**Kick-off: patient cart for a laparoscopic surgical robot**

Hospitals running keyhole surgery from a console need the bedside half of the system: a wheeled cart with three instrument arms and one camera arm. We plan 20 carts a year. Processes and suppliers are open.

**Room and patient**
- Floor footprint within 1,000 x 1,600 mm, 2,100 mm high when parked, at most 800 kg.
- The front must straddle a table foot 450 mm wide, to a depth of 250 mm.
- Every arm must serve ports 650 to 950 mm above the floor and up to 700 mm beyond the cart's front edge.

**Motion at the port**
- Each arm pivots about the port without dragging it: ±80° one way, ±50° the other, at 50°/s. Insertion is 220 mm at 150 mm/s.
- Instruments have 8 mm shafts, roll through 450°, bend ±70° at the wrist and grip. They weigh up to 0.5 kg and exert 20 N along the shaft and 5 N sideways at the tip.
- The camera arm takes our stereo endoscope: 10.3 mm shaft, 41 mm body, allow 1.5 kg with cable. Its port is a disposable trocar, 13.5 mm outside.

**Setting up and emergencies**
- Staff place the arms by hand. A placed arm holds 40 N sideways at the port, even fully stretched.
- With the power off, instruments come out by hand, and a push of 150 N or less moves an arm off the patient.

**Moving**
- One nurse moves the cart at 0.6 m/s, including up a 1 in 25 ramp. It can also be pushed with the power off.
- It must not tip at 10° in its transport position (IEC 60601-1).

**Supply and hygiene**
- 230 V through an IEC C14 inlet, 900 W, and half an hour at that power without mains. Data leaves by RJ45.
- Reusable pieces in the sterile field survive the washer and steam at 134 °C. Everything else is wiped down.

The designer's answer:

## What the brief loads

Masses below are estimates, to be weighed.

- **Stretched arm.** The rear arm is the longest, 1.98 m from its first joint to the port. Holding 40 N there takes 79 N m. About 42 kg hangs some 1 m out, so that joint also carries 0.41 kN m of tilt.
- **Ramp.** 700 kg on 1 in 25 needs 275 N, plus about 140 N of rolling drag. 415 N is too much for one nurse, so the cart drives itself.
- **Port.** It must stay still whatever the software does.

## Four arms, one stand

| Choice | Taken | Alternative, and why it loses |
|---|---|---|
| Carrying the arms | One lift on each face of a column | A shared boom puts about 145 kg at 1 m (1.4 kN m) on one joint and gives all ports one height |
| Balancing a lift | Lead counterweight | The lightest weight, 47 kg, as a solid 67 mm square steel bar is 1,334 mm long; with 500 mm of travel it outgrows the 1,680 mm core |
| Still point at the port | Belt-tied parallelogram | A curved rail at 385 mm radius needs 670 mm of arc for ±50°, beside three neighbours; a software pivot needs motors and trust in 13 more joints |
| Instrument insertion | Three-stage telescope | A fixed spar always stands 630 mm above the port; the telescope drops to 382 mm when inserted |
| Tool motors | In the drive body | Four on the carriage add 0.84 kg about 0.5 m from the port, and each is 70 mm long |
| Holding a setup joint | Small brake through a gear | A plain friction brake that fits the 124 mm barrel holds some 10 N m |

The base is a fork, 900 x 1,400 mm, with a notch 530 mm wide and 293 mm deep. Drive wheels stand in the toes and castors at the rear. Battery and supplies lie low on the 20 mm chassis plate.

## Lifts that stay put

Each carriage runs on two size 20 rails with four blocks. With their two levels 270 mm apart, the rear arm's 0.46 kN m at the rails gives 0.46 / 0.27 / 2 = 0.9 kN a block, against 17.8 kN. Two 3 mm ropes, 5 kN each, run over a 69 mm sheave to the counterweight inside the column. The heaviest weighs 53 kg, or 520 N. A spring-applied rod brake holds 1,500 N, so it also holds an arm that has lost both ropes.

## Setup joints: free, held, or pushed away

The 13 setup joints turn about vertical axes, so weight does not swing them. Each has two taper roller bearings, 47 mm between centres: 0.41 kN m / 0.047 m = 8.7 kN, against 56 kN static. The hollow spindle sees about 48 MPa at its grinding relief (49.4 mm outside, 36 mm bore), or some 145 MPa if tripled for the notch, against a yield of about 650 MPa for 42CrMo4.

A 0.6 N m brake acts through a 100 to 1 strain wave gear. Driven backward, the gear passes on two thirds of the torque and drags 10 N m: 60 / 0.67 + 10 = 100 N m. That exceeds the 79 N m needed, but lies too close under the gear's 110 N m repeated peak for an estimated drag. Before release the slip torque must be measured, and the brake's torque set so that every joint but each arm's last, which needs a weaker brake (see the check below), slips between the two. A button on the yaw housing opens the arm's lift and setup brakes while it is held; each setup joint then keeps about 10 N m of drag.

## Motion about the port

Yaw and pitch each have a frameless motor, a 160 to 1 reducer rated at 40 N m and a power-off brake. Pitch is worst on the camera arm: spar and endoscope, 4.1 kg at 0.4 m, make 16 N m, and the rest of the linkage about 7. The rear arm's yaw axis slopes only 17°, so similar moments load its yaw.

Steel belts keep the spar parallel to the drive body. The rated 40 N m on the smaller, 46 mm pulley is 1.7 kN, against 5.6 kN. Twelve 0.05 mm plies let that belt bend round 35 mm idlers. The crank's belt, 6.4 mm wide on 56 mm pulleys, has less in hand: 1.4 kN, against 3.6 kN in proportion to its width. Preload and bending fatigue are still to be worked out for both.

The reducers cannot be turned back by hand. While the clutch button on the spar is held, the motors follow the reducer's wind-up, read by encoders on motor and output.

## From motor to jaw

Insertion at 40 N needs 80 N at the middle stage, which moves half as far: 80 N x 6.3 mm = 0.50 N m at the capstan, and the gearmotor gives 0.85 N m. The wrist's 0.2 N m pulls 83 N in a 400 N cable. Preload comes on top, and the jaws' 0.5 mm cables bend round 4 mm idlers, so their life has to be proved by cycling.

The price of remote motors is 224 cable pulleys. The banks have no room for balls, so these are greased bronze on pins. Cables wrap the elbow and the spar's pivot the same way, so pitching does not change their length.

Four sprung PPSU discs in the sterile adapter drive the instrument and insulate it. One plate presses all four out, at any angle and without power. The cannula's jaw opens with two turns of a wing screw.

## Pieces for 20 carts a year

This volume repays simple patterns but no moulding tools.

| Pieces | Material | Process and what it asks |
|---|---|---|
| Chassis plate, ribs, skirts | Mild steel S235 | Plate and ribs laser cut, skirts bent from flat bar, all welded; unit threads tapped in the plate |
| Column core, carriages | Aluminium 6063-T6 | Extruded; raised pads let the rail seats be ground level |
| Setup links, yaw housings | Aluminium A356 | Sand cast with cores; draft, 5.5 to 6 mm walls, bored seats; a riser feeds, and a chill cools, the housing's thick drive seat |
| Yaw brackets | Aluminium A356 | Cast as a plain L, milled all over |
| Camera offset link, link halves, spar stages, pitch and elbow plates | Aluminium 6061-T6 | Milled from plate or block |
| Spindles; cartridges | 42CrMo4; 6061-T6 | Turned; bearing seats ground or fine bored |
| Cable pulleys | Phosphor bronze | Turned and parted off |
| Base covers, hood | ABS | Vacuum formed; leaning walls, 3 mm |
| Drive body covers, barrel caps | PA12 | Powder printed, smoothed, painted |
| Adapter, instrument housing | PPSU | Milled; pressed or screwed, for 134 °C |
| Wrist; jaws | Stainless 316; 420 | Turned and milled; jaws hardened |

Rails, bearings, reducers, motors, brakes, encoders, wheels, supplies, controller and servo drives are bought. Nine small circuit boards, for brakes and lamps, are made to order.

## Power, stop and harness

48 V feeds the drives and 24 V the brakes, both through the contactor. The stop button opens it, so drives lose power and brakes close.

One 9 mm harness serves each arm, through the hollow spindles. Crossing a 158 mm barrel straight, ±150° would twist it by 950°/m; it is rated at 360. At nine joints it therefore has a heat-set coil of 2.5 turns at 38 mm radius. That helix alone is 597 mm long: 150 / 0.597 = 251°/m.

## Building and opening it

The chassis is welded, then takes wheels and electrics. The column follows with its lifts and counterweights. Setup joints are built on the bench and the links hung outward from the column. Drive units, spars and instruments come next, then hood, handle and base covers. Barrel caps come off with four screws. To reach the battery, the wheel-release caps, base covers, handle and hood come off in that order, a service cost I accept.

## Check against the brief

| Target | Verdict |
|---|---|
| Footprint, height | Met: 900 x 1,400 mm; 1,900 mm parked with lifts down |
| 800 kg | Met on estimate: 700 kg |
| Table foot | Met: 530 x 293 mm |
| Port height | Met: all arms cover 575 to 1,055 mm |
| Reach beyond front | Met for each arm alone: 835 mm at worst (rear arm), neighbours moved clear. Poses with all four at one patient must be worked out before release |
| Port angles, insertion | Met: ±95° and ±57° from mid-travel, at least 255 mm |
| Speeds | To be tested: 50°/s needs 1,330 rpm; camera insertion needs about 6,400 rpm |
| Roll, wrist, grip | Met: 540°, ±80°, jaws open to 60° |
| Shaft, endoscope and trocar fits; payloads | Fits met: 8 mm shaft in a 9 mm cannula, 10.3 mm shaft in an 11.1 mm trocar, 41 mm body in a 44.6 mm collar with its adapter, 13.5 mm trocar in 13.5 mm jaws; payloads met on estimate, 23 of 40 N m |
| Tip forces | Met by calculation: 40 N along; 0.2 N m / 29 mm = 6.9 N sideways; cable friction to be tested |
| Placing by hand | To be tested: about 10 N m of drag at each setup joint |
| Hold 40 N | Met by calculation: 79 of 100 N m |
| Push of 150 N | Missed in some poses: 100 N at 1 m, but up to 203 N at the port if only the last joint can turn (camera arm, 492 mm). Before release each arm's last joint must get a 0.3 N m brake, and the push be measured at all four ports: 30 / 0.67 + 10 = 55 N m slips at 112 N there and still holds 40 N at the rear arm's 0.81 m (32 N m), but a bumped arm gives way sooner |
| Instruments out unpowered | Met: the plate presses the discs back 2 mm, and their dogs are 1.8 mm deep |
| 0.6 m/s, 1 in 25 | Met by calculation: 0.69 m/s; 2 x 22 N m / 88 mm = 500 N |
| Pushing unpowered | To be tested: brakes release by hand, but the 40 to 1 gears drag |
| 10° tilt | To be tested; about 18°, with the mass centre 0.85 m up and 0.28 m inside the tipping line |
| 230 V, 900 W, half an hour | Met by rating: 1,000 W supply; 450 of 960 Wh |
| C14, RJ45 | Met: a 10 A C14 inlet and an RJ45 socket at the rear |
| Washer, steam, wiping | To be tested |

Weak spots I accept:
- With its lift fully up, the camera arm stands 2,047 mm high.
- A setup joint has its whole swing only when neighbouring arms stand clear.
To be changed before release:
- At the first joint of three arms the harness, which carries 48 V and the brakes' leads, bears on the edge of the link's mouth and can chafe through. These mouths must be cast higher and the harness tied clear of their edge, as in the upper links, and then checked for chafing over its full swing. The model does not yet have this change or the one to the brakes: it still has the low mouths, and a 0.6 N m brake at each arm's last joint.

design.py (build123d, millimetres) builds the pieces and their assembly, and ends with product, the parts list, where each made piece names the folder of its shop programs. Its other words: bodies: what moves as one, the first standing still; joins: how the copies of a body hold; joints: a tree, each at 0 in the pose drawn; stops: copies that meet at the end of a range; couples: gears, screws, belts and cables; rolls: how it runs on the floor; cables: drawn only; order: each copy with the way it comes from, and how far; show: about six seconds of the product at work; along: threaded on before the wire is fixed; yearly: how many are made in a year; spec: the ratings, loads, sizes and flows of such a product; drives: what moves each axis; tools: tool points with their payload; tolerances: datums, sizes and fits that matter, by piece. Part 1 of 7:

FILE: design.py
"""Operation cart: a forked base, a column with four counterweighted lifts, and four remote-centre arms."""

import math
from contextlib import contextmanager
from functools import cache

from build123d import *


# ---------------------------------------------------------------- sizes
# Screws (ISO 261, ISO 273, ISO 4762, ISO 7380)
PITCH = {2: 0.4, 2.5: 0.45, 3: 0.5, 4: 0.7, 5: 0.8, 6: 1, 8: 1.25, 10: 1.5, 12: 1.75}
CLEAR = {2: 2.4, 2.5: 2.9, 3: 3.4, 4: 4.5, 5: 5.5, 6: 6.6, 8: 9, 10: 11, 12: 13.5}
HEAD = {2: 3.8, 2.5: 4.5, 3: 5.5, 4: 7, 5: 8.5, 6: 10, 8: 13, 10: 16, 12: 18}
SINK = {2: 4.4, 2.5: 5.2, 3: 6.2, 4: 7.8, 5: 9.5, 6: 11, 8: 14.5, 10: 17.5, 12: 20}
KEY = {2: 1.5, 2.5: 2, 3: 2.5, 4: 3, 5: 4, 6: 5, 8: 6, 10: 8, 12: 10}
BUTTON = {3: (5.7, 1.65, 2), 4: (7.6, 2.2, 2.5), 5: (9.5, 2.75, 3)}
FLUSH = {4: (8.96, 2.5)}  # ISO 10642: head and key
LEAD_IN = 0.5
SLIP, WIDE_SLIP = 0.04, 0.1  # play of a pilot and of one in a casting, taken off the shaft
OVERSIZE = 0.03  # of the reamer for the piece that is pushed onto a pair of dowels
TIGHT = 0.02  # interference of a bearing's seat
FINISH, RELIEF = 0.15, (2, 0.3)  # stock a side on a seat that is ground or bored; width and depth of the groove at a ground shoulder

# Base
BASE_HALF, TOE_IN, TOE_Y, NOTCH_Y, REAR_Y = 450, 265, -570, -277, 830
SKIRT_Z, SKIRT_H, SKIRT_T = 35, 56, 8  # bent in two halves that meet in the middle
PLATE_T = 20
DECK = SKIRT_Z + PLATE_T
COVER_Z, COVER_TOP, COVER_WALL, COVER_EDGE = SKIRT_Z + SKIRT_H + 1, 480, 3, 20
COVER_LINE = [(-600, 194), (-290, 226, 900), (-125, 226, 160), (520, 440, 900), (860, 462)]  # y, z of its top
HOOD_HALF, HOOD_FRONT, HOOD_REAR, HOOD_Z, HOOD_TOP, HOOD_WALL, HOOD_EDGE = 374, -152, 778, 212, 540, 3, 32
HOOD_LINE = [(-200, 448), (420, 502, 4000), (820, 512)]
SIDE_LEAN, HOOD_LEAN = 5, 4
COVER_SEAM = 18  # the cover is parted here to fit the router's table
COLLAR_HALF, COLLAR_WALL, COLLAR_SEAT, COLLAR_Z = 144, 3, 200, (219, 418)
RELEASE_AT, RELEASE_Z = (268, -196), 226
WHEEL_AT, WHEEL_D, WHEEL_W = (388, -440), 176, 42
CASTOR_AT, CASTOR_H, CASTOR_D, CASTOR_TRAIL = (235, 530), 155, 125, 38
HANDLE_Y, HANDLE_Z = 672, 985

# Column; r runs out from its centre, t across a face
CORE_HALF, CORE_WALL, CORE_Z = 85, 8, (DECK + 20, 1755)
COLUMN_HALF, PILLAR_T, PILLAR_WALL, PILLAR_Z = 130, 79, 3.5, (225, 1072, 1755)
PORT = 88  # the core's corner screws
HEAD_T = 12
CAP_HALF, CAP_Z, LID_SCREW = 134, (1760, 1880, 1888, 1900), 72
PANEL_R, PANEL_HALF = 125, 61
BLIND_R, BLIND_T, BLIND_HALF = 127.4, 1, 83  # the black strip runs behind a lip of each pillar cover
RAIL_T, RAIL_Z, RAIL_PITCH, RAIL_H = 42, (510, 1410), 60, 30  # size 20 profile rails
RAIL_PAD = (20, 0.45)  # each rail lies on an extruded pad, which is ground off level with its neighbour
HARNESS_D, HARNESS_BEND = 9, 28  # PUR robot cable, rated for 360 degrees of twist a metre each way
BLOCK_Z, BLOCK_HOLES = (-90, -360), (53, 40)
LIFT_Z = (960, 1460)  # travel of a carriage's top
CARRIAGE_R, CARRIAGE_HALF, CARRIAGE_NOSE, CARRIAGE_Z = CORE_HALF + RAIL_H, 77, 195, (-446, -16)
SHROUDED_FOOT = -428  # a carriage in a shroud ends higher
POST_R = 224
ROD_R, CLAMP_Z, CLAMP_L, BUFFER_L = 100, -240, 70, 10
WEIGHT_AT, WEIGHT_W, WEIGHT_WALL, WEIGHT_L, WEIGHT_LOW = 40.5, 67, 1.5, 1145, 92  # 3 clear of its chamber, for the bow of tube and extrusion
LEAD_W, LEAD_L = 63.5, {"A": 920, "B": 920, "C": 940, "D": 1060}  # cut so that each counterweight weighs what its arm does
ROPE_T, ROPE_R, SHEAVE_Z = (34.5, 46.5), 109.5, 1815
SHROUD_HALF, SHROUD_R, SHROUD_Z, SHROUD_EDGE, SHROUD_LEAN = 105, (133, 279), (-462, 14), 97, 2
SHROUD_DROP, SHROUD_RISE = (4, 24), (12, 38)  # of its top and its bottom edge: half way out, and at the nose
SHROUD_WALL, SHROUD_END, SHROUD_RIM, SHROUD_SEAT, GLUE_GAP = 1.5, 3, 11, 7, 0.2

# Setup joints and links
BARREL_D, BARREL_WALL, SEAM = 124, 6, 1
SPINDLE_FLANGE, SPINDLE_PCD, SPINDLE_D, SPINDLE_BORE, FLANGE_T = 86, 74, 50, 24, 10
CARTRIDGE_FLANGE, CARTRIDGE_PCD, CARTRIDGE_D, CARTRIDGE_TOP = 117, 105, 94, 84
JOINT_BEARING, JOINT_BEARING_Z = (50, 72, 15), (3, 50)
JOINT_BRAKE_D, JOINT_BRAKE_L, JOINT_BRAKE_PCD = 68, 14, 60
GEAR_D, GEAR_T, GEAR_PCD, GEAR_BORE, CUP_D, CUP_PCD, JOINT_RATIO = 85, 7, 79, 24, 63, 36, 100  # flat strain wave set, size 25
STOP_W, STOP_L, STOP_SLOT, STOP_DEPTH = 8, 16, 9, 5  # a lug that runs in an arc
RING_L, WEB_L, WEB_BORE, LID_L, LID_BORE = 26, 22, 40, 12, 46
CAP_PCD, CAP_H = 60, 15
SWING = {"post": 90, "elbow": 150, "offset": 130, "housing": 150}  # to each side
# length; each barrel: what it holds, z of its seam, z of its cap; the beam's (bottom, top) at its ends and at its waist
LINKS = {
    "Lower link": (505, ("bearings", 0, 158), ("spindle", 166, 8), (23, 133), (23, 117)),
    "Upper link": (460, ("bearings", 0, 158), ("bearings", -19, 166), (22, 141), (44, 140)),
    "Camera lower link": (335, ("bearings", 0, 158), ("spindle", 166, 8), (18, 126), (18, 116)),
    "Camera upper link": (365, ("bearings", 0, 158), ("bearings", 175, -10), (26, 144), (38, 139)),
    "Rear upper link": (355, ("bearings", 0, 162), ("bearings", 0, 162), (24, 150), (46, 148)),
    "Rear lower link": (357, ("spindle", 0, -266), ("spindle", -108, -266), (-254, -140), (-252, -156)),
}
BEAM_WIDE, BEAM_WAIST, BEAM_EDGE, BEAM_WALL = 104, 72, 11, 5.5
OFFSET_L, OFFSET_H, OFFSET_DROP, OFFSET_LID = 145, 52, 33, 24
# At each joint beyond the post's, the harness has a heat-set coil that winds and unwinds with the joint, and is unstressed at mid-swing
COIL_R, COIL_TURNS, COIL_END = 38, 2.5, -70  # its end is tied so many degrees from the beam
COIL_LEAD = [(0, 0, -50), (-8, 0, -37), (-30, -14, -11), (3, -35, 1), (37, -33, 0)]  # the half turn from the axis out to the coil
COILS = {"coil": (65, 12), "tray": (-36, 32)}  # its rise toward the cap, and the level run after its tie
# What is tied in each barrel: the arch over a cartridge, a coil in an empty barrel, or a coil on a tray over a cartridge
HOLDS = {"Lower link": (None, "coil"), "Upper link": ("arch", "tray"), "Camera lower link": (None, "coil"), "Camera upper link": ("arch", "tray"),
         "Rear upper link": (None, "arch"), "Rear lower link": ("coil", "coil")}
TIE_W, TIE_T, TIE_HEAD, TIE_HOLE, TIE_HOLES = 3.6, 1.2, (6.4, 4.6), 4.5, [(-5.5, 0), (5.5, 0)]

# Manipulator; the yaw axis runs through the pitch pivot and the remote centre
REACH, CAMERA_REACH, CRANK, CRANK_ANGLE = 385, 430, 178, 58
YAW_SWING, PITCH_SWING, STROKE = 95, 57, (-4.5, 124)  # the stroke is that of each of the spar's two slides
# slope of the yaw axis, and its flange ahead of and below the seam
HOUSINGS = {"Yaw housing": (53, 128, 192), "Camera yaw housing": (71, 124, 206), "Rear yaw housing": (17, 200, 121)}
NECK_D, YAW_FLANGE, YAW_PCD, YAW_PILOT, YAW_FACE = 118, 130, 117, 104, -11
HATCH_SLOPE, HATCH_Z, HATCH_D, REAR_BARREL = 53, -124, 88, 142
PAD_TOP, PAD_WINDOW = 68, (-136, -38, 22.5)  # the window in the hump's seat: from, to along the neck, and half its width
# The hump, in sections above the neck's axis: height, from and to along the neck, half width, corner radius. Up to its seat it is cast with the housing
HUMP = [(PAD_TOP, -150, -25, 37, 16), (80, -147, -27, 35, 16), (89, -143, -30, 32.5, 16), (95, -137, -35, 28, 15), (98, -128, -43, 20, 12)]
HUMP_ROOTS = {"Yaw housing": [(8, -178, -22, 50, 26), (26, -178, -22, 50, 26), (42, -174, -22, 46, 23), (56, -160, -22, 40, 18)],
              "Camera yaw housing": [(-34, -196, -22, 44, 30), (0, -194, -22, 50, 30), (26, -178, -22, 50, 26), (42, -167, -22, 46, 23), (56, -157, -22, 40, 18)],
              "Rear yaw housing": [(8, -176, -22, 50, 26), (26, -176, -22, 50, 26), (42, -174, -22, 46, 23), (56, -164, -22, 40, 18)]}
# strain wave reducer, hollow unit 20, and frameless motor 60 x 10
REDUCER_OD, REDUCER_T, REDUCER_PCD, REDUCER_BODY, REDUCER_DEPTH = 95, 8, 84, 74, 25.5
OUTPUT_Z, OUTPUT_D, OUTPUT_PCD, INPUT_Z, INPUT_PCD, RATIO = 19, 62, 46, -31.5, 27.5, 160
STATOR_D, STATOR_Z, ROTOR_BORE, CAN_END, TAIL_D, MOTOR_BRAKE_L, MOTOR_BRAKE_PCD = 60, (-45, -35), 33, -59, 20, 14, 48
YAW_PLATE_T, BRACKET_L, BRACKET_Z, BRACKET_HALF, BRACKET_NOSE = 20, 255, (62, 78), 63, 52
BRACKET_FILLET, BRACKET_ROUND, BRACKET_EDGE, BRACKET_COVER_T = 18, 20, 4, 1.5
BODY_HALF, BODY_WALL, FRAME_Z, LINK_HALF = 60, 2.5, (35, 43), 34
BODY_LINE = [(-66, -76, 62), (-42, 200, 34), (122, 196, 46), (156, 100, 130), (140, -76, 28)]  # about the pitch pivot, arm folded
FRAME_POSTS, IDLER_POST = [(-12, 78), (118, -46)], (128, 114)
NOTCH_FLOOR = [(-49.8, 74), (-36, 117, 58), (62, 117)]  # under the folding link, 3 clear of it when it is folded
COVER_POSTS = [(-20, 176), (-34, 60), (128, -18), (56, -50)]
TOOL_MOTORS = [(78, 5), (82, 42), (81, -30), (86, 77), (118, 12)]  # no capstan stands in the way of another's cable
MOTOR_POSTS, LEAD_WAY = [(60, 56), (58, -38), (134, -6)], (56, 36)
MOTOR_PLATE_Z, CAPSTAN_D = 1, 12
TOOL_MOTOR_STACK = [(26, 30), (32, 18), (26, 14), (22, 8)]  # diameter and length of gearhead, flat motor, brake and encoder
BULGE, BULGE_X = 13, (38, 66)  # the outer cover's rear rises over the tool motors
APEX, LINK_R = (296, 148), 31
BELT_D, BELT_W, BELT_T, BELT_Z = (56, 46), (6.4, 10), 0.6, (49, -23.3)  # crank belt and link belt
PIVOT_BEARING, PIVOT_PCD, PIVOT_DOWEL = (30, 42, 7), 22, (4, 12)
DOWEL_SLIP = PIVOT_DOWEL[0] + OVERSIZE
IDLERS, IDLER_D, IDLER_W = [(299, 158), (283, 106)], 35, 11  # 700 times a ply of the belt
# Each drive cable is a loop of two runs, and each run has a pulley of its own wherever it turns
DRIVE_CABLE, LANE_PITCH, PULLEY_W, PULLEY_GROOVE, PULLEY_RIM = 0.6, 1.2, 1.1, 0.7, 0.7  # tungsten rope, 600 N
BODY_BANK, LINK_BANK = 13, 8.5  # the banks' middles step in toward the spar's, so that no run is over 1.5 degrees out of line
AXLE_D, PIN_D = 10, 4  # under the pulleys of the arm and of the spar
FERRULE = 1.5  # the hole in which a ferrule, crimped on a cable, is seated
LANES = [LANE_PITCH * (k - 4.5) for k in range(10)]
PULLEYS = {"Pivot cable pulley": (AXLE_D + 0.1, 32), "Spar cable pulley": (PIN_D + 0.1, 15), "Small cable pulley": (PIN_D + 0.1, 10)}  # bore and groove
LINK_SCREWS = [(50, 30), (95, 57), (194, 93), (354, 79)]

# Spar, with the remote centre as its origin: x across, y up the shaft, z forward
SPAR_HALF, SPAR_TOP = 34, 630
BASE_STAGE, MID_STAGE, TOP_STAGE = (84, 356, -62, -49), (252, 474, -47.5, -33.5), (378, SPAR_TOP, -32, -17)
SLIDE_X, SLIDE_L, SLIDE_H, SLIDE_BLOCK, SLIDE_Y = 19.5, 175, 13, 45.4, (302, 423)  # miniature 12 rails
BANK_Y, ROLLER_X, ROLLER_D, TOP_ROLLER_Y, RETURN_Y = (341, 265.5, 525), 20, 14.5, 460, 119  # a bank of pulleys in each stage
INPUTS = [(x, y) for y in (445, 473) for x in (-13, 13)]
SHAFT_D, WRIST_Y, JAW_Y, TIP_Y = 8, -6, -15, -35
BOWL_D, CONE_D, WAIST_D, COLLAR_D, HOLDER_H, HOLDER_Y = 22, 28, 29, 34, 26, {"tool": 84, "scope": 30}
SCOPE_D, CRADLE_Y, SCOPE_TIP, SCOPE_TOP, SCOPE_SHORTER = 10.3, (284, 346), -66, 454, 44
SCOPE_SPAR, SCOPE_RAIL = (HOLDER_Y["scope"], SPAR_TOP - SCOPE_SHORTER, -62, -36), (166, 466)

ARMS = {
    "A": (180, 1134, [("Lower link", 174.5), ("Upper link", 269.5)], ("Yaw housing", 278), 0, 1),
    "B": (0, 1277, [("Lower link", 350.5), ("Upper link", 233)], ("Yaw housing", 270), 0, -1),
    "C": (270, 1258, [("Camera lower link", 202), ("Camera upper link", 330.5)], ("Camera yaw housing", 270), 18, 1),
    "D": (90, 1037, [("Rear upper link", 11.5), ("Rear lower link", 3), ("Upper link", 295)], ("Rear yaw housing", 266.5), 0, -1),
}
POST_L = {"Lift post": 150, "Rear lift post": 50}

WHITE, GREY, DARK, BLACK = "#dcdce0 paint", "#70747c paint", "#4a4d55 paint", "black plastic"
ALUMINIUM, CAST, STEEL, STAINLESS = "aluminium 6061-T6", "aluminium A356", "mild steel S235", "stainless steel 316"
AUTOCLAVED, SMOKE, MILK = "PPSU", "#8d8172 plastic", "#f4f4f6 plastic"  # what goes through washer and steam at 134 C is milled from dyed PPSU

# ---------------------------------------------------------------- features
ADD, CUT, KEEP = Mode.ADD, Mode.SUBTRACT, Mode.INTERSECT
HANDS = {1: "Right", -1: "Left"}
CENTRE = [(0, 0)]
SIDE, FRONT = Plane.YZ, Plane.XZ  # SIDE: y, z, along +x. FRONT: x, z, along -y


def polar(r, angle):
    return (r * math.cos(math.radians(angle)), r * math.sin(math.radians(angle)))


def tan(angle):
    return math.tan(math.radians(angle))


def ring(pcd, count, start=0, about=(0, 0)):
    return [(about[0] + x, about[1] + y) for x, y in (polar(pcd / 2, start + 360 * k / count) for k in range(count))]


def grid(x, y, about=(0, 0)):
    """The corners of a rectangle x by y."""
    return [(about[0] + i * x / 2, about[1] + j * y / 2) for i, j in ((1, 1), (-1, 1), (-1, -1), (1, -1))]


def both_sides(half):
    """A right half of an outline, and its mirror image."""
    return half + [(-p[0], *p[1:]) for p in reversed(half) if p[0]]


def corners(points):
    """For each corner (x, y, radius): where its round starts, its middle, and where it ends."""
    out = []
    for k, p in enumerate(points):
        at, r = Vector(p[0], p[1]), p[2] if len(p) > 2 else 0
        a, b = ((Vector(q[0], q[1]) - at).normalized() for q in (points[k - 1], points[(k + 1) % len(points)]))
        half = math.radians(a.get_angle(b)) / 2
        out.append((at + a * (r / math.tan(half)), at + (a + b).normalized() * (r / math.sin(half) - r), at + b * (r / math.tan(half))) if r else (at, None, at))
    return out


def outline(points):
    """A face through the corners (x, y) or (x, y, radius)."""
    rounds, edges = corners(points), []
    for (start, middle, end), following in zip(rounds, rounds[1:] + rounds[:1]):
        if middle is not None:
            edges.append(Edge.make_three_point_arc(start, middle, end))
        if (following[0] - end).length > 1e-5:
            edges.append(Edge.make_line(end, following[0]))
    return Face(Wire(edges))


def oblong(x0, x1, y0, y1, r=0):
    return outline([(x0, y0, r), (x1, y0, r), (x1, y1, r), (x0, y1, r)])


def square(wide, r):
    return oblong(-wide / 2, wide / 2, -wide / 2, wide / 2, r)


def wrap(wheels):
    """The face inside a band that runs anticlockwise round wheels (x, y, r); a negative r bends it inward."""
    runs, edges = [], []
    for (x0, y0, r0), (x1, y1, r1) in zip(wheels, wheels[1:] + wheels[:1]):
        angle = math.degrees(math.atan2(y1 - y0, x1 - x0) - math.acos((r0 - r1) / math.hypot(x1 - x0, y1 - y0)))
        runs.append(angle)
    spot = lambda wheel, angle: Vector(wheel[0], wheel[1]) + Vector(polar(wheel[2], angle))
    for k, wheel in enumerate(wheels):
        sweep = (runs[k] - runs[k - 1]) % 360 - 360 * (wheel[2] < 0)
        edges.append(Edge.make_three_point_arc(*(spot(wheel, runs[k - 1] + sweep * f) for f in (0, 0.5, 1))))
        edges.append(Edge.make_line(spot(wheel, runs[k]), spot(wheels[(k + 1) % len(wheels)], runs[k])))
    return Face(Wire(edges))


def disc(d, at=(0, 0)):
    return Face(Wire.make_circle(d / 2, Plane((*at, 0))))


def hexagon(across):
    return outline(ring(across / math.cos(math.pi / 6), 6))


def slab(faces, z0, z1, mode=ADD, on=Plane.XY):
    """Extrudes a face, or several, from z0 to z1."""
    faces = faces if isinstance(faces, list) else [faces]
    extrude([on.offset(z0) * face for face in faces], amount=abs(z1 - z0), dir=on.z_dir * (z1 - z0), mode=mode)


def rod(d, z0, z1, at=CENTRE, mode=ADD, on=Plane.XY):
    slab([disc(d, spot) for spot in at], z0, z1, mode, on)


def hole(d, z0, z1, at=CENTRE, on=Plane.XY):
    rod(d, z0, z1, at, CUT, on)


def turn(profile, mode=ADD, on=Plane.XY, at=CENTRE):
    """Revolves a profile of (r, z) or (r, z, radius)."""
    for spot in at:
        place = on.location * Pos(*spot)
        revolve(place * (Plane.XZ * outline(profile)), Axis(place.position, on.z_dir), mode=mode)


def lead_in(d, z, way, at=CENTRE, on=Plane.XY):
    """The chamfer at the mouth of a bore that runs from z toward way."""
    turn([(0, z), (d / 2 + LEAD_IN, z), (d / 2, z + way * LEAD_IN), (0, z + way * LEAD_IN)], CUT, on, at)


def tapped(m, z0, z1, at=CENTRE, on=Plane.XY):
    """A blind thread from z0 to z1, with its core hole three pitches deeper."""
    hole(m, z0, z1, at, on)
    hole(round(m - PITCH[m] + 0.01, 1), z1, z1 + math.copysign(3 * PITCH[m], z1 - z0), at, on)


def sunk(m, z0, seat, z1, at=CENTRE, on=Plane.XY):
    """A counterbore from z0 to the head's seat, and a clearance hole on to z1."""
    hole(SINK[m], z0, seat, at, on)
    hole(CLEAR[m], seat, z1, at, on)


def tube(bore, d, z0, z1, edge=0.0):
    """The profile of a ring, with its edges broken."""
    side = lambda r, by: [(r + by, z0), (r, z0 + abs(by)), (r, z1 - abs(by)), (r + by, z1)] if by else [(r, z0), (r, z1)]
    return side(d / 2, -edge) + side(bore / 2, edge * bool(bore))[::-1]


def threads(m, z0, z1, at=CENTRE, on=Plane.XY, male=False, pitch=None):
    """The threads of a bought piece, as product lists them."""
    spot = lambda p, z: [round(v, 3) for v in on.from_local_coords((*p, z))]
    return [{"male": male, "d": m, "pitch": pitch or PITCH[m], "from": spot(p, z0), "to": spot(p, z1)} for p in at]


PIECES, MAKERS = {}, {}


def made(name, material, finish, **more):
    def note(maker):
        PIECES[name] = {"folder": name.lower().replace(" ", "_"), "material": material, "finish": finish, **more}
        MAKERS[name] = maker
        return maker
    return note


def bought(name, sold_as, material, finish, grams, **more):
    def note(maker):
        PIECES[name] = {"bought": sold_as, "material": material, "finish": finish, "grams": grams, **more}
        MAKERS[name] = maker
        return maker
    return note


# ---------------------------------------------------------------- standard parts
def make_cap_screw(m, length):
    with BuildPart() as screw:
        turn([(0, -length), (0.39 * m, -length), (m / 2, 0.12 * m - length), (m / 2, 0), (HEAD[m] / 2, 0), (HEAD[m] / 2, 0.9 * m), (HEAD[m] / 2 - 0.1 * m, m), (0, m)])
        slab(hexagon(KEY[m]), 0.45 * m, m, CUT)
    return screw.part


def make_button_screw(m, length):
    d, high, key = BUTTON[m]
    with BuildPart() as screw:
        turn([(0, -length), (0.39 * m, -length), (m / 2, 0.12 * m - length), (m / 2, 0), (d / 2, 0), (d / 2, 0.15 * high), (0.45 * d, 0.4 * high), (0.22 * d, high), (0, high)])
        slab(hexagon(key), 0.3 * high, high, CUT)
    return screw.part


def make_flush_screw(m, length):
    d, key = FLUSH[m]
    with BuildPart() as screw:
        turn([(0, -length), (0.39 * m, -length), (m / 2, 0.12 * m - length), (m / 2, (m - d) / 2), (d / 2, 0), (0, 0)])
        slab(hexagon(key), -0.45 * m, 0, CUT)
    return screw.part


def make_dowel(d, length):
    with BuildPart() as pin:
        turn(tube(0, d, 0, length, 0.08 * d))
    return pin.part


def make_ring(bore, d, z0, z1, edge=0.0):
    with BuildPart() as part:
        turn(tube(bore, d, z0, z1, edge))
    return part.part


def make_set_screw(m, length):
    with BuildPart() as screw:
        turn(tube(0, m, -length, 0, 0.15 * m))
        slab(hexagon(m / 2), -0.5 * length, 0, CUT)
    return screw.part


def make_tapping_screw(d, length):
    with BuildPart() as screw:
        turn([(0, -length), (d / 2, d - length), (d / 2, 0), (0.9 * d, 0), (0.9 * d, 0.7 * d, 0.5 * d), (0, 0.7 * d)])
        slab([oblong(-0.4 * d, 0.4 * d, -0.1 * d, 0.1 * d), oblong(-0.1 * d, 0.1 * d, -0.4 * d, 0.4 * d)], 0.3 * d, d, CUT)
    return screw.part


def make_stud_standoff(m, across, length):
    with BuildPart() as post:
        slab(hexagon(across), 0, length)
        rod(m, -1.4 * m, 0)
        hole(m, max(length - 3 * m, 2), length)
    return post.part


def standard(name, sold_as, maker):
    PIECES.setdefault(name, {"bought": sold_as})
    MAKERS.setdefault(name, maker)
    return name


def cap_screw(m, length):
    return standard(f"Cap screw M{m}x{length}", f"ISO4762 M{m}x{length}", lambda: make_cap_screw(m, length))


def button_screw(m, length):
    return standard(f"Button screw M{m}x{length}", f"ISO7380 M{m}x{length}", lambda: make_button_screw(m, length))


def flush_screw(m, length):
    return standard(f"Countersunk screw M{m}x{length}", f"ISO10642 M{m}x{length}", lambda: make_flush_screw(m, length))


def set_screw(m, length):
    return standard(f"Set screw M{m}x{length}", f"ISO4026 M{m}x{length}", lambda: make_set_screw(m, length))


def tapping_screw(d, length):
    return standard(f"Tapping screw {d}x{length}", f"TAPPING {d}x{length}", lambda: make_tapping_screw(d, length))


def locked(screw):
    return standard(f"{screw}, thread lock", PIECES[screw]["bought"], MAKERS[screw])


def stainless(screw):
    name = standard(f"{screw}, A4", PIECES[screw]["bought"], MAKERS[screw])
    PIECES[name].update(material=STAINLESS, finish="stainless steel")
    return name


def dowel(d, length):
    return standard(f"Dowel {d}x{length}", f"ISO2338 {d}x{length}", lambda: make_dowel(d, length))


def knurled_pin(length, head=0, d=PIN_D):
    """A hardened pin whose knurled end grips in a drilled hole; it lies below z = 0."""
    def make_pin():
        with BuildPart() as pin:
            turn(tube(0, d, -length, 0, 0.25))
            if head:
                rod(d + 2.5, 0, head)
        return pin.part

    name = f"{'Headed' if head else 'Knurled'} pin {d}x{length}"
    bought(name, f"hardened pin {d} x {length} with a knurled end" + " and a flat head" * bool(head), "stainless steel 420", "stainless steel", round(0.0061 * d ** 2 * length, 1))(make_pin)
    return name


def standoff(m, across, length):
    """A hexagon standoff with a stud below z = 0 and a thread in its top."""
    name = f"Standoff M{m}x{length}"
    bought(name, f"hexagon standoff M{m} x {length}, {across} across flats, male and female", "steel", "zinc steel", round(0.0062 * across ** 2 * length, 1),
           threads=threads(m, 0, -1.4 * m, male=True) + threads(m, length, max(length - 3 * m, 2)))(lambda: make_stud_standoff(m, across, length))
    return name


def bearing(name, sizes, sold_as, grams, flange=0):
    """The two rings of a ball bearing, standing on z = 0; a flange lies at the top."""
    bore, d, wide = sizes
    part = bore + 0.36 * (d - bore)

    def make_outer_ring():
        with BuildPart() as outer:
            turn(tube(part + 0.08, d, 0, wide, 0.3))
            if flange:
                turn(tube(d - 1, d + 2 * flange, wide - flange, wide))
        return outer.part

    bought(f"{name} outer ring", sold_as, "bearing steel", "bright steel", round(0.65 * grams, 1))(make_outer_ring)
    bought(f"{name} inner ring", sold_as, "bearing steel", "bright steel", round(0.35 * grams, 1))(lambda: make_ring(bore, part, 0, wide, 0.3))
    return f"{name} outer ring", f"{name} inner ring"


# ---------------------------------------------------------------- base
def base_plan(inset=0.0, rise=0.0):
    """The forked plan, drawn in by inset, and further by the walls' lean at the height rise."""
    side, toe, inner = (inset + rise * tan(lean) for lean in (SIDE_LEAN, 14, 8))
    return both_sides([(TOE_IN + inner, NOTCH_Y + inner, 32 + inset), (TOE_IN + inner, TOE_Y + toe, 38 - inset - rise / 50), (BASE_HALF - side, TOE_Y + toe, 72 - inset - rise / 13),
                       (BASE_HALF - side, REAR_Y - side, 330 - side)])


def hood_plan(inset=0.0, rise=0.0):
    side, front, bay = inset + rise * tan(HOOD_LEAN), inset + rise * tan(17), COLLAR_HALF + 2 + inset + rise * tan(2)
    return both_sides([(bay, bay, 30 + inset), (bay, HOOD_FRONT + front, 40 - inset), (HOOD_HALF - side, HOOD_FRONT + front, 168 - side), (HOOD_HALF - side, HOOD_REAR - side, 265 - side)])


def formed_body(plan, z0, z1, line, edge, inset, below=0.0):
    """A drafted body under a top line, with its upper edge rounded; inset gives the room inside it."""
    with BuildPart() as body:
        loft([Plane.XY.offset(z0 + rise) * outline(plan(inset, rise)) for rise in (-below, z1 - z0)], ruled=True)
        top = [(p[0], p[1] - inset, *p[2:]) for p in line]
        slab(outline([(top[0][0], -100), *top, (top[-1][0], -100)]), -600, 600, KEEP, SIDE)
        roof = [face for face in body.faces() if face.normal_at().Z > 0.7]
        rim = [e for face in roof for e in face.edges() if sum(e in other.edges() for other in roof) == 1]
        fillet(rim, edge - inset)
    return body.part


@cache
def cover_body(inset, below=0.0):
    return formed_body(lambda wall, rise: base_plan(2 + wall, rise), COVER_Z, COVER_TOP, COVER_LINE, COVER_EDGE, inset, below)


@cache
def hood_body(inset, below=0.0):
    return formed_body(hood_plan, HOOD_Z, HOOD_TOP, HOOD_LINE, HOOD_EDGE, inset, below)


COVER_OPENING = both_sides([(HOOD_HALF + 2, HOOD_FRONT + 1, 168), (HOOD_HALF - 18, HOOD_REAR - 14, 248)])
COVER_SCREW_Z, HOOD_SCREW_Z, COVER_SCREW_Y, HOOD_SCREW_Y = 118, 232, (-120, 90, 430), (170, 340)
RELEASES, RELEASE_HOLE = [(side * RELEASE_AT[0], RELEASE_AT[1]) for side in (1, -1)], 50
RELEASE_POSTS, RELEASE_SEAT, RELEASE_PULL = [(0, -26), (0, 26)], DECK + 145, 15
HOOK_HOLES, HOOK_HOLE = [(side * 243, 235) for side in (1, -1)], 5.5  # in the front, for the hook that lifts the hood
SOCKET_X, SOCKET_Z, PANEL_HOLE, SOCKET_HOLE, COVER_HOLE, HOOD_HOLE = (-40, 40), 150, 22.5, 25, 6.5, 56
INLET_CUTOUT, INLET_EARS, INLET_DEPTH, INLET_HOLE = (29, 32), (-18, 18), 52, 50  # the cover's hole passes a C13 coupler and the fuse drawer


def wall_plane(side, half, z0, lean, y, z):
    """A plane on the outside of a leaning side wall, looking out."""
    return Plane((side * (half - (z - z0) * tan(lean)), y, z), (0, side, 0), (side, 0, tan(lean)))


COVER_SCREWS = [wall_plane(side, BASE_HALF - 2, COVER_Z, SIDE_LEAN, y, COVER_SCREW_Z) for side in (1, -1) for y in COVER_SCREW_Y]
HOOD_SCREWS = [wall_plane(side, HOOD_HALF, HOOD_Z, HOOD_LEAN, y, HOOD_SCREW_Z) for side in (1, -1) for y in HOOD_SCREW_Y]


@cache
def base_cover():
    with BuildPart() as cover:
        add(cover_body(0))
        add(cover_body(COVER_WALL, 5), mode=CUT)
        split(bisect_by=SIDE, keep=Keep.BOTTOM)
        slab(outline(COVER_OPENING), 150, 500, CUT)
        hole(RELEASE_HOLE, 150, 300, RELEASES[1:])
        for wall in COVER_SCREWS[len(COVER_SCREW_Y):]:
            hole(COVER_HOLE, 2, -6, on=wall)
        mirror(about=SIDE)
        for d, x in zip((INLET_HOLE, SOCKET_HOLE), SOCKET_X):
            hole(d, -REAR_Y - 5, 20 - REAR_Y, [(x, SOCKET_Z)], FRONT)
    return cover.part


@made("Front base cover", "ABS", WHITE)
def make_front_base_cover():
    with BuildPart() as cover:
        add(base_cover())
        split(bisect_by=FRONT.offset(0.5 - COVER_SEAM), keep=Keep.TOP)
    return cover.part


@made("Rear base cover", "ABS", WHITE)
def make_rear_base_cover():
    with BuildPart() as cover:
        add(base_cover())
        split(bisect_by=FRONT.offset(-0.5 - COVER_SEAM), keep=Keep.BOTTOM)
    return cover.part


@made("Hood", "ABS", GREY)
def make_hood():
    with BuildPart() as hood:
        add(hood_body(0))
        add(hood_body(HOOD_WALL, 5), mode=CUT)
        hole(HOOD_HOLE, 450, 550, [(0, HANDLE_Y)])
        hole(HOOK_HOLE, -HOOD_FRONT, -HOOD_FRONT - 30, HOOK_HOLES, FRONT)
        for wall in HOOD_SCREWS:
            hole(COVER_HOLE, 2, -6, on=wall)
    return hood.part


# Chassis, all of it under the covers
FOOT_HALF, RIB_X, RIB_Y, RIB_T, RIB_H = 170, 188, (-262, 392), 10, 100
FOOT_SCREWS = [(x, y) for x in (-155, -105, 105, 155) for y in (-155, 155)]
COLLAR_POSTS = grid(308, 190)
DRIVE_X, DRIVE_SCREWS = 320, grid(48, 102)
BRIDGE_SPAN, BRIDGE_W, BRIDGE_T, BRIDGE_R, CASTOR_SCREWS = 236, 110, 8, 12, grid(80, 60)
HANDLE_SCREWS = ring(90, 4, 45)
BRACKET_T, BRACKET_FOOT, BRACKET_W, BRACKET_HOLE = 5, 40, 30, 28
HOOD_LEG = (HOOD_SCREWS[0].offset(-HOOD_WALL).origin.Z - DECK) / math.cos(math.radians(HOOD_LEAN))
SOCKET_WALL, SOCKET_SCREWS = REAR_Y - 18, [(x, REAR_Y - 42) for x in (-68, 68)]
EARTH_SCREW = (-100, 735)
BOARD_AT, BOARD_SIZE, BOARD_SCREWS = (265, 362), (100, 76), grid(90, 66)
# cased units on the chassis: name as sold, grams, width, length and height, places
UNITS = {
    "Battery": ("LiFePO4 battery 48 V 20 Ah, 960 Wh, with protection, thermistor and fuse", 11000, (230, 170, 165), [(0, 275)]),
    "Controller": ("fanless EtherCAT motion controller 24 V 60 W", 3200, (210, 190, 70), [(0, 498)]),
    "Drive supply": ("medical power supply and charger 230 V to 48 V 1000 W", 2400, (124, 225, 60), [(268, 10)]),
    "Brake supply": ("isolated converter 48 V to 24 V 600 W", 1600, (124, 225, 41), [(-268, 10)]),
    "Logic supply": ("isolated converter 48 V to 24 V 200 W with remote on and off", 450, (60, 100, 35), [(120, 690)]),
    "Wheel servo drive": ("EtherCAT servo drive 48 V 15 A for a wheel motor, with safe torque off and a brake output on a 24 V input of its own", 420, (80, 110, 30), [(262, 228), (-262, 228)]),
    "Contactor": ("two-pole safety contactor 48 V 40 A, coil 24 V", 380, (50, 56, 70), [(-262, 358)]),
}


def unit_screws(name, about=(0, 0)):
    wide, long, _ = UNITS[name][2]
    return grid(wide - 20, long + 12, about)


def bracket_foot(wall):
    """Where the bracket behind a screw of the hood is screwed to the chassis."""
    heel = wall.from_local_coords((0, -HOOD_LEG, -HOOD_WALL))
    return (heel.X - math.copysign(BRACKET_HOLE, heel.X), heel.Y)


@made("Chassis plate", STEEL, GREY)
def make_chassis_plate():
    with BuildPart() as plate:
        slab(outline(base_plan(SKIRT_T + 0.1)), SKIRT_Z, DECK)
        for side in (1, -1):
            x, y = side * WHEEL_AT[0], WHEEL_AT[1]
            slab(oblong(x - 26, x + 26, y - 88, y + 88, 10), SKIRT_Z, DECK, CUT)
            hole(214, SKIRT_Z, DECK, [(side * CASTOR_AT[0], CASTOR_AT[1])])
        hole(10, SKIRT_Z, DECK, FOOT_SCREWS)
        hole(8, SKIRT_Z, DECK, [(x, y + HANDLE_Y) for x, y in HANDLE_SCREWS])
        hole(CLEAR[8], SKIRT_Z, DECK, [(side * DRIVE_X + x, WHEEL_AT[1] + y) for side in (1, -1) for x, y in DRIVE_SCREWS])
        tapped(6, DECK, DECK - 12, [(x, y + v) for x, y in RELEASES for _, v in RELEASE_POSTS] + [bracket_foot(wall) for wall in HOOD_SCREWS] + SOCKET_SCREWS)
        tapped(5, DECK, DECK - 11, [spot for name, unit in UNITS.items() for about in unit[3] for spot in unit_screws(name, about)] + [EARTH_SCREW])
        tapped(3, DECK, DECK - 6, [(BOARD_AT[0] + x, BOARD_AT[1] + y) for x, y in BOARD_SCREWS])
    return plate.part


@made("Skirt", STEEL, GREY)
def make_skirt():
    with BuildPart() as skirt:
        slab(outline(base_plan()), -SKIRT_H / 2, SKIRT_H / 2)
        slab(outline(base_plan(SKIRT_T)), -SKIRT_H / 2, SKIRT_H / 2, CUT)
        split(bisect_by=SIDE.offset(0.2), keep=Keep.TOP)
    return skirt.part


@made("Chassis rib", STEEL, GREY)
def make_chassis_rib():
    with BuildPart() as rib:
        slab(outline([(RIB_Y[0], 0), (RIB_Y[1], 0), (RIB_Y[1], 30, 5), (180, RIB_H, 40), (-160, RIB_H, 40), (RIB_Y[0], 30, 5)]), -RIB_T / 2, RIB_T / 2)
        hole(40, -RIB_T, RIB_T, [(y, 50) for y in (-100, 20, 140)])
    return rib.part


@made("Castor bridge", STEEL, GREY)
def make_castor_bridge():
    inner, outer, high = BRIDGE_SPAN / 2, BRIDGE_SPAN / 2 + BRIDGE_T, DECK - CASTOR_H
    with BuildPart() as bridge:
        slab(outline([(-outer, high), (-inner, high), (-inner, 0, BRIDGE_R), (inner, 0, BRIDGE_R), (inner, high), (outer, high),
                      (outer, BRIDGE_T, BRIDGE_R + BRIDGE_T), (-outer, BRIDGE_T, BRIDGE_R + BRIDGE_T)]), -BRIDGE_W / 2, BRIDGE_W / 2, on=SIDE)
        hole(8, 0, BRIDGE_T, CASTOR_SCREWS)
    return bridge.part


def angle_section(high, lean):
    """A bent angle with its heel at the origin, its foot toward -x and its leg leaning over the foot."""
    leg, thick = Vector(polar(1, 90 + lean)), Vector(polar(BRACKET_T, 180 + lean))
    heel = (-BRACKET_T / tan(45 - lean / 2), BRACKET_T, BRACKET_T)
    return outline([(-BRACKET_FOOT, 0), (0, 0, 2 * BRACKET_T), tuple(leg * high)[:2], tuple(leg * high + thick)[:2], heel, (-BRACKET_FOOT, BRACKET_T)])


@made("Cover lug", STEEL, GREY)
def make_cover_lug():
    """Stands on the skirt behind a screw of the cover, and leans as the cover does."""
    drop = (COVER_SCREW_Z - SKIRT_Z - SKIRT_H) / math.cos(math.radians(SIDE_LEAN)) - (COVER_WALL + BRACKET_T) * tan(SIDE_LEAN)
    with BuildPart() as lug:
        slab(outline(both_sides([(BRACKET_W / 2, -drop), (BRACKET_W / 2, 12, 5)])), 0, BRACKET_T)
        hole(5, 0, BRACKET_T)
    return lug.part


@made("Hood bracket", STEEL, "zinc steel")
def make_hood_bracket():
    x, z = polar(HOOD_LEG, 90 + HOOD_LEAN)
    with BuildPart() as bracket:
        slab(angle_section(HOOD_LEG + 12, HOOD_LEAN), -BRACKET_W / 2, BRACKET_W / 2, on=FRONT)
        hole(CLEAR[6], 0, BRACKET_T, [(-BRACKET_HOLE, 0)])
        hole(5, 1, -BRACKET_T - 1, on=Plane((x, 0, z), z_dir=(1, 0, tan(HOOD_LEAN))))
    return bracket.part


@made("Socket bracket", STEEL, "zinc steel")
def make_socket_bracket():
    """x points to the cart's rear, and y to its left."""
    (inlet, data), high = (-x for x in SOCKET_X), SOCKET_Z - DECK
    with BuildPart() as bracket:
        slab(angle_section(high + 24, 0), -80, 80, on=FRONT)
        hole(CLEAR[6], 0, BRACKET_T, [(y - SOCKET_WALL, x) for x, y in SOCKET_SCREWS])
        slab(outline(grid(*INLET_CUTOUT, (inlet, high))), 1, -BRACKET_T - 1, CUT, SIDE)
        hole(3, 0, -BRACKET_T, [(inlet + y, high) for y in INLET_EARS], SIDE)
        hole(PANEL_HOLE, 1, -BRACKET_T - 1, [(data, high)], SIDE)
    return bracket.part


@bought("Mains inlet", "IEC 60320 C14 inlet 250 V 10 A with two fuses, medical filter and earth, cut-out 29 x 32", "nylon and steel", BLACK, 60)
def make_mains_inlet():
    """y points down: the fuse drawer lies under the mouth, which takes a C13 coupler."""
    wide, high = (size - 0.6 for size in INLET_CUTOUT)
    with BuildPart() as inlet:
        slab(outline(both_sides([(15.5, -17.5, 2), (15.5, -9), (24.5, 0, 5), (15.5, 9), (15.5, 17.5, 2)])), 0, 3)
        slab(oblong(-wide / 2, wide / 2, -high / 2, high / 2, 2), 10 - INLET_DEPTH, 0)
        slab(oblong(-10, 10, -6, 6), -INLET_DEPTH, 10 - INLET_DEPTH)  # shrouded tabs
        slab(outline(both_sides([(7, -13), (12.2, -8), (12.2, 3.4, 2)])), -14, 3, CUT)
        slab([oblong(x - 1, x + 1, y - 2, y + 2) for x, y in ((-7, -3), (0, -7), (7, -3))], -14, 0)
        slab(oblong(-12, 12, 6, 14.5, 1), 3, 3.6)
        hole(3.2, 0, 3, [(x, 0) for x in INLET_EARS])
    return inlet.part


PANEL_THREAD = threads(22, 0, -14, male=True, pitch=1.5)


@bought("Data socket", "round RJ45 Cat 6A panel socket, M22", "zinc", "nickel", 40, threads=PANEL_THREAD)
def make_data_socket():
    with BuildPart() as socket:
        turn([(0, -34), (9.5, -34), (9.5, -14), (11, -14), (11, 0), (14, 0), (14, 3), (9, 3), (9, -12), (0, -12)])
    return socket.part


@bought("Panel nut", "panel nut M22 x 1.5, 27 across flats", "brass", "nickel", 9, threads=threads(22, 0, 5, pitch=1.5))
def make_panel_nut():
    with BuildPart() as nut:
        slab(hexagon(27), 0, 5)
        hole(22, 0, 5)
    return nut.part


@bought("Earth terminal", "ring terminal M5 for 2.5 mm2", "copper", "tin", 2)
def make_earth_terminal():
    with BuildPart() as terminal:
        slab(wrap([(0, 0, 5), (14, 0, 2.5)]), 0, 1)
        rod(4.6, 9, 18, [(0, 2.4)], on=SIDE)
        hole(5.3, 0, 1)
    return terminal.part


def cased_unit(name):
    wide, long, high = UNITS[name][2]
    with BuildPart() as unit:
        slab(oblong(-wide / 2, wide / 2, -long / 2 - 12, long / 2 + 12, 3), 0, 3)
        slab(oblong(-wide / 2, wide / 2, -long / 2, long / 2, 4), 3, high)
        slab(oblong(-wide / 4, wide / 4, 4 - long / 2, 14 - long / 2), high, high + 8)  # plugs
        hole(CLEAR[5], 0, 3, unit_screws(name))
    return unit.part


for unit_name, (unit_sold_as, unit_grams, _, _) in UNITS.items():
    bought(unit_name, unit_sold_as, "aluminium case", "black plastic" if unit_name in ("Battery", "Contactor") else "aluminium", unit_grams)(lambda name=unit_name: cased_unit(name))


@made("Brake board", "FR4", "green")
def make_brake_board():
    with BuildPart() as board:
        slab(oblong(-BOARD_SIZE[0] / 2, BOARD_SIZE[0] / 2, -BOARD_SIZE[1] / 2, BOARD_SIZE[1] / 2), 0, 1.6)
        hole(3.2, 0, 1.6, BOARD_SCREWS)
    return board.part


WHEEL_DRIVE = "right-angle servo gearmotor 48 V 200 W, 40 to 1, 22 N m, with encoder, 24 V brake 2 N m and hand release"
WHEEL_SEAT, WHEEL_FOOT = WHEEL_AT[0] - DRIVE_X - WHEEL_W / 2, DECK - WHEEL_D / 2


@bought("Wheel gearmotor", WHEEL_DRIVE, "aluminium and steel", "black paint", 4600, threads=threads(8, WHEEL_FOOT, WHEEL_FOOT + 12, DRIVE_SCREWS))
def make_wheel_gearmotor():
    foot = WHEEL_FOOT
    with BuildPart() as motor:
        slab(oblong(-36, 36, -62, 62, 6), foot, foot + 12)
        slab(oblong(-40, 40, foot, 32, 5), -32, 32, on=SIDE)
        rod(62, -40, -205, on=FRONT)
        slab(oblong(-22, 22, 180, 192, 3), 28, 44)  # release lever
        slab(outline([(196, 28), (216, 28), (216, 44), (213, 44), (213, 32), (196, 32)]), -7, 7, on=SIDE)  # abutment for the release cable's sheath
        hole(25.2, -32, 32, on=SIDE)
        hole(8, foot, foot + 12, DRIVE_SCREWS)
    return motor.part

@bought("Wheel gearmotor shaft", WHEEL_DRIVE, "alloy steel", "bright steel", 500, threads=threads(8, WHEEL_SEAT + WHEEL_W - 1, WHEEL_SEAT + 20))
def make_wheel_gearmotor_shaft():
    with BuildPart() as shaft:
        rod(25, -30, WHEEL_SEAT + WHEEL_W - 1)
        rod(32, 32.5, WHEEL_SEAT)
        slab(oblong(-4, 4, 8, 15.5), WHEEL_SEAT + 3, WHEEL_SEAT + WHEEL_W - 5)  # key, DIN 6885 8 x 7
        hole(8, WHEEL_SEAT + 20, WHEEL_SEAT + WHEEL_W)
    return shaft.part


@bought("Drive wheel", "polyurethane drive wheel 176 x 42, bore 25 with keyway, 450 kg", "polyurethane on cast iron", "grey rubber", 3200)
def make_drive_wheel():
    with BuildPart() as wheel:
        turn([(12.5, 0), (26, 0), (30, 12), (66, 12), (70, 0), (WHEEL_D / 2, 0, 4), (WHEEL_D / 2, WHEEL_W, 4), (70, WHEEL_W), (66, 30), (30, 30), (26, WHEEL_W), (12.5, WHEEL_W)])
        slab(oblong(-4, 4, 8, 15.8), 0, WHEEL_W, CUT)
    return wheel.part


bought("Wheel washer", "large washer 8.4 x 35 x 2.5", "steel", "zinc steel", 17)(lambda: make_ring(8.4, 35, 0, 2.5))
CASTOR = "medical trolley castor 125 x 37, polyurethane, swivelling, 200 kg"


@bought("Castor plate", CASTOR, "steel", "zinc steel", 260)
def make_castor_plate():
    with BuildPart() as plate:
        slab(oblong(-50, 50, -42.5, 42.5, 8), -4, 0)
        turn([(0, -4), (32, -4), (32, -9), (8, -9), (8, -17), (14, -17), (14, -20), (0, -20)])
        hole(CLEAR[8], -4, 0, CASTOR_SCREWS)
    return plate.part


@bought("Castor fork", CASTOR, "steel", "zinc steel", 480)
def make_castor_fork():
    axle = (CASTOR_TRAIL, CASTOR_D / 2 - CASTOR_H)
    with BuildPart() as fork:
        rod(68, -16.8, -9.2)
        for x in (-25, 21):
            slab(outline([(-22, -16), (axle[0] - 12, axle[1] - 12, 8), (axle[0] + 14, axle[1] - 12, 8), (22, -16)]), x, x + 4, on=SIDE)
        rod(12, -25, 25, [axle], on=SIDE)
        hole(16.4, -17, -9)
    return fork.part


@bought("Castor wheel", CASTOR, "polyurethane on nylon", "grey rubber", 420)
def make_castor_wheel():
    with BuildPart() as wheel:
        turn([(6.1, -20.8), (16, -20.8), (18, -8), (48, -8), (50, -18.5), (CASTOR_D / 2, -18.5, 5), (CASTOR_D / 2, 18.5, 5), (50, 18.5), (48, 8), (18, 8), (16, 20.8), (6.1, 20.8)])
    return wheel.part


@made("Release cap", "PA12", "#e8961e paint")
def make_release_cap():
    """Pulled up by its bar, it latches and holds a wheel's brake open, so that the cart can be pushed without power."""
    with BuildPart() as cap:
        turn([(0, -11), (RELEASE_HOLE / 2 - 1.5, -11), (RELEASE_HOLE / 2 - 1.5, 0), (41, 0), (41, 3, 2), (30, 8, 30), (0, 8)])
        for side in (1, -1):
            slab(outline([(-27, side * 9, 3), (27, side * 9, 3), (17, side * 28, 14), (-17, side * 28, 14)]), 3, 9, CUT)
            slab(outline([(-18, side * 7, 2), (18, side * 7, 2), (9, side * 20, 6), (-9, side * 20, 6)]), -9, 4.5, CUT)  # room for a fingertip under the bar
        sunk(6, 8, 2, -11)
    return cap.part


RELEASE_CONTROL = "latching push-pull control M22, 15 mm stroke, holds 80 N, with its 5 mm Bowden cable"
RELEASE_ROD = RELEASE_Z - 11 - RELEASE_SEAT


@bought("Release control", RELEASE_CONTROL, "zinc and steel", "nickel", 55, threads=PANEL_THREAD)
def make_release_control():
    with BuildPart() as control:
        turn([(0, -40), (4, -40), (4, -30), (9.5, -30), (9.5, -14), (11, -14), (11, 0), (14, 0), (14, 3), (6.05, 3), (6.05, RELEASE_PULL - 22), (7.6, RELEASE_PULL - 22), (7.6, -25), (0, -25)])
    return control.part


@bought("Release rod", RELEASE_CONTROL, "stainless steel", "stainless steel", 35, threads=threads(6, RELEASE_ROD, RELEASE_ROD - 15))
def make_release_rod():
    with BuildPart() as stem:
        rod(12, -25, RELEASE_ROD)
        rod(15, -25, -22)
        hole(6, RELEASE_ROD - 15, RELEASE_ROD)
    return stem.part


@made("Release bracket", STEEL, "zinc steel")
def make_release_bracket():
    with BuildPart() as bracket:
        slab(oblong(-18, 18, -36, 36, 6), -BRACKET_T, 0)
        hole(PANEL_HOLE, -BRACKET_T, 0)
        hole(CLEAR[6], -BRACKET_T, 0, RELEASE_POSTS)
    return bracket.part


@made("Collar half", "PA12", WHITE)
def make_collar_half():
    """x points away from the column. The halves part at the sides, so that they come off with the column standing"""
    with BuildPart() as collar:
        slab(square(2 * COLLAR_HALF, 30), *COLLAR_Z)
        chamfer(collar.faces().sort_by(Axis.Z)[-1].edges(), 2)
        slab(square(2 * (COLLAR_HALF - COLLAR_WALL), 30 - COLLAR_WALL), COLLAR_Z[0], COLLAR_Z[1] - 4, CUT)
        slab(square(2 * COLUMN_HALF + 7, 22), *COLLAR_Z, CUT)
        split(bisect_by=SIDE.offset(GLUE_GAP))
    return collar.part


@made("Collar foot", "PA12", GREY)
def make_collar_foot():
    """Bonded inside the collar, it reaches out under the hood to its standoff"""
    inner, x = COLLAR_HALF - COLLAR_WALL, max(COLLAR_POSTS)[0]
    with BuildPart() as foot:
        slab(outline([(inner - 4, COLLAR_SEAT), (x + 8, COLLAR_SEAT), (x + 8, COLLAR_SEAT + 4), (COLLAR_HALF, COLLAR_SEAT + 4, 2), (COLLAR_HALF, COLLAR_Z[0]), (inner, COLLAR_Z[0]),
                      (inner, COLLAR_Z[0] + 30), (inner - 4, COLLAR_Z[0] + 30)]), -14, 14, on=FRONT)
        hole(CLEAR[5], COLLAR_SEAT, COLLAR_SEAT + 4, [(x, 0)])
    return foot.part


# Steering handle
HANDLE_D, BAR_D, BAR_L, HEAD_Z, BAR_AT = 50, 25, 400, (-30, 30), (46, 0)
FOOT_SET_SCREWS, POST_SET_SCREWS, BAR_SET_SCREWS, BOOT_Z = [(0, 46), (0, 68)], [(0, -18), (0, 4)], [(x, BAR_AT[0]) for x in (-30, 30)], 509.6
POD_SCREWS, POD_H, DISPLAY_AT, LEAD_OUT_Z = [(x, -4) for x in (-48, 48)], 52, (-28, 42), 110
CONTROLS = {"Emergency stop button": (58, 45), "Drive joystick": (18, -16), "Power switch": (-18, -16)}


@made("Handle foot", STEEL, "zinc steel")
def make_handle_foot():
    bore = (HANDLE_D + 0.3) / 2
    with BuildPart() as foot:
        turn([(15, 0), (55, 0), (55, 10), (35, 10), (35, 79), (34, 80), (bore + 1, 80), (bore, 79), (bore, 8), (15, 8)])
        hole(CLEAR[8], 0, 10, HANDLE_SCREWS)
        hole(8, 20, 36, FOOT_SET_SCREWS, SIDE)
    return foot.part


@made("Handle post", STEEL, WHITE)
def make_handle_post():
    with BuildPart() as post:
        turn(tube(HANDLE_D - 6, HANDLE_D, 0, HANDLE_Z + 15 - DECK - 8))
        hole(16, 0, 30, [(0, LEAD_OUT_Z)], FRONT)
    return post.part


@bought("Handle grommet", "push-in rubber grommet 16 x 12", "rubber EPDM", "black rubber", 2)
def make_handle_grommet():
    with BuildPart() as grommet:
        turn([(6, -5), (8, -5), (8.2, -4), (8.2, 0), (10, 0), (10, 2), (6, 2)])
    return grommet.part


@made("Handle boot", "PA12", WHITE)
def make_handle_boot():
    with BuildPart() as boot:
        turn([(HANDLE_D / 2 + 0.2, 0), (47, 0), (47, 4, 2), (34, 12, 10), (31, 26), (HANDLE_D / 2 + 0.2, 26)])
    return boot.part


@made("Handle head", ALUMINIUM, WHITE)
def make_handle_head():
    with BuildPart() as head:
        slab(oblong(-58, 58, -36, 68, 18), *HEAD_Z)
        hole(HANDLE_D + 0.3, HEAD_Z[0], 15)
        hole(30, *HEAD_Z)
        hole(BAR_D + 0.3, -58, 58, [BAR_AT], SIDE)
        hole(6, 15, 36, POST_SET_SCREWS, FRONT)
        hole(6, HEAD_Z[0], -5, BAR_SET_SCREWS)
        tapped(4, HEAD_Z[1], HEAD_Z[1] - 9, POD_SCREWS)
    return head.part


made("Handlebar", "stainless steel 304", "stainless steel")(lambda: make_ring(BAR_D - 4, BAR_D, -BAR_L / 2, BAR_L / 2))


@bought("Handle grip", "rubber handle grip 25 x 120, closed end", "rubber", "dark grey rubber", 70)
def make_handle_grip():
    with BuildPart() as grip:
        turn([(0, 0), (BAR_D / 2 - 0.35, 0), (BAR_D / 2 - 0.35, -117), (16, -117), (16, 4, 4), (0, 4)])
    return grip.part


@made("Handle pod", "PA12", WHITE)
def make_handle_pod():
    with BuildPart() as pod:
        slab(oblong(-92, 92, -40, 88, 20), 0, POD_H)
        fillet(pod.faces().sort_by(Axis.Z)[-1].edges(), 5)
        slab(oblong(-89, 89, -37, 85, 17), 3, POD_H - 3, CUT)
        slab(oblong(-38, 76, -34, 64, 10), 0, 3, CUT)
        slab(oblong(38, 80, -36, 8), 0, 3)
        slab(oblong(DISPLAY_AT[0] - 50, DISPLAY_AT[0] + 50, DISPLAY_AT[1] - 31, DISPLAY_AT[1] + 31), POD_H - 3, POD_H, CUT)
        hole(PANEL_HOLE, POD_H - 3, POD_H, CONTROLS.values())
        hole(CLEAR[4], 0, 3, POD_SCREWS)
        hole(8, POD_H - 3, POD_H, POD_SCREWS)
    return pod.part


@bought("Display", "panel display 4.3 inch, 24 V 3 W, with adhesive gasket", "glass and plastic", "black glass", 140)
def make_display():
    with BuildPart() as display:
        slab(oblong(-55, 55, -36, 36, 3), 0, 2)
        slab(oblong(-49, 49, -30, 30), -14, 0)
    return display.part
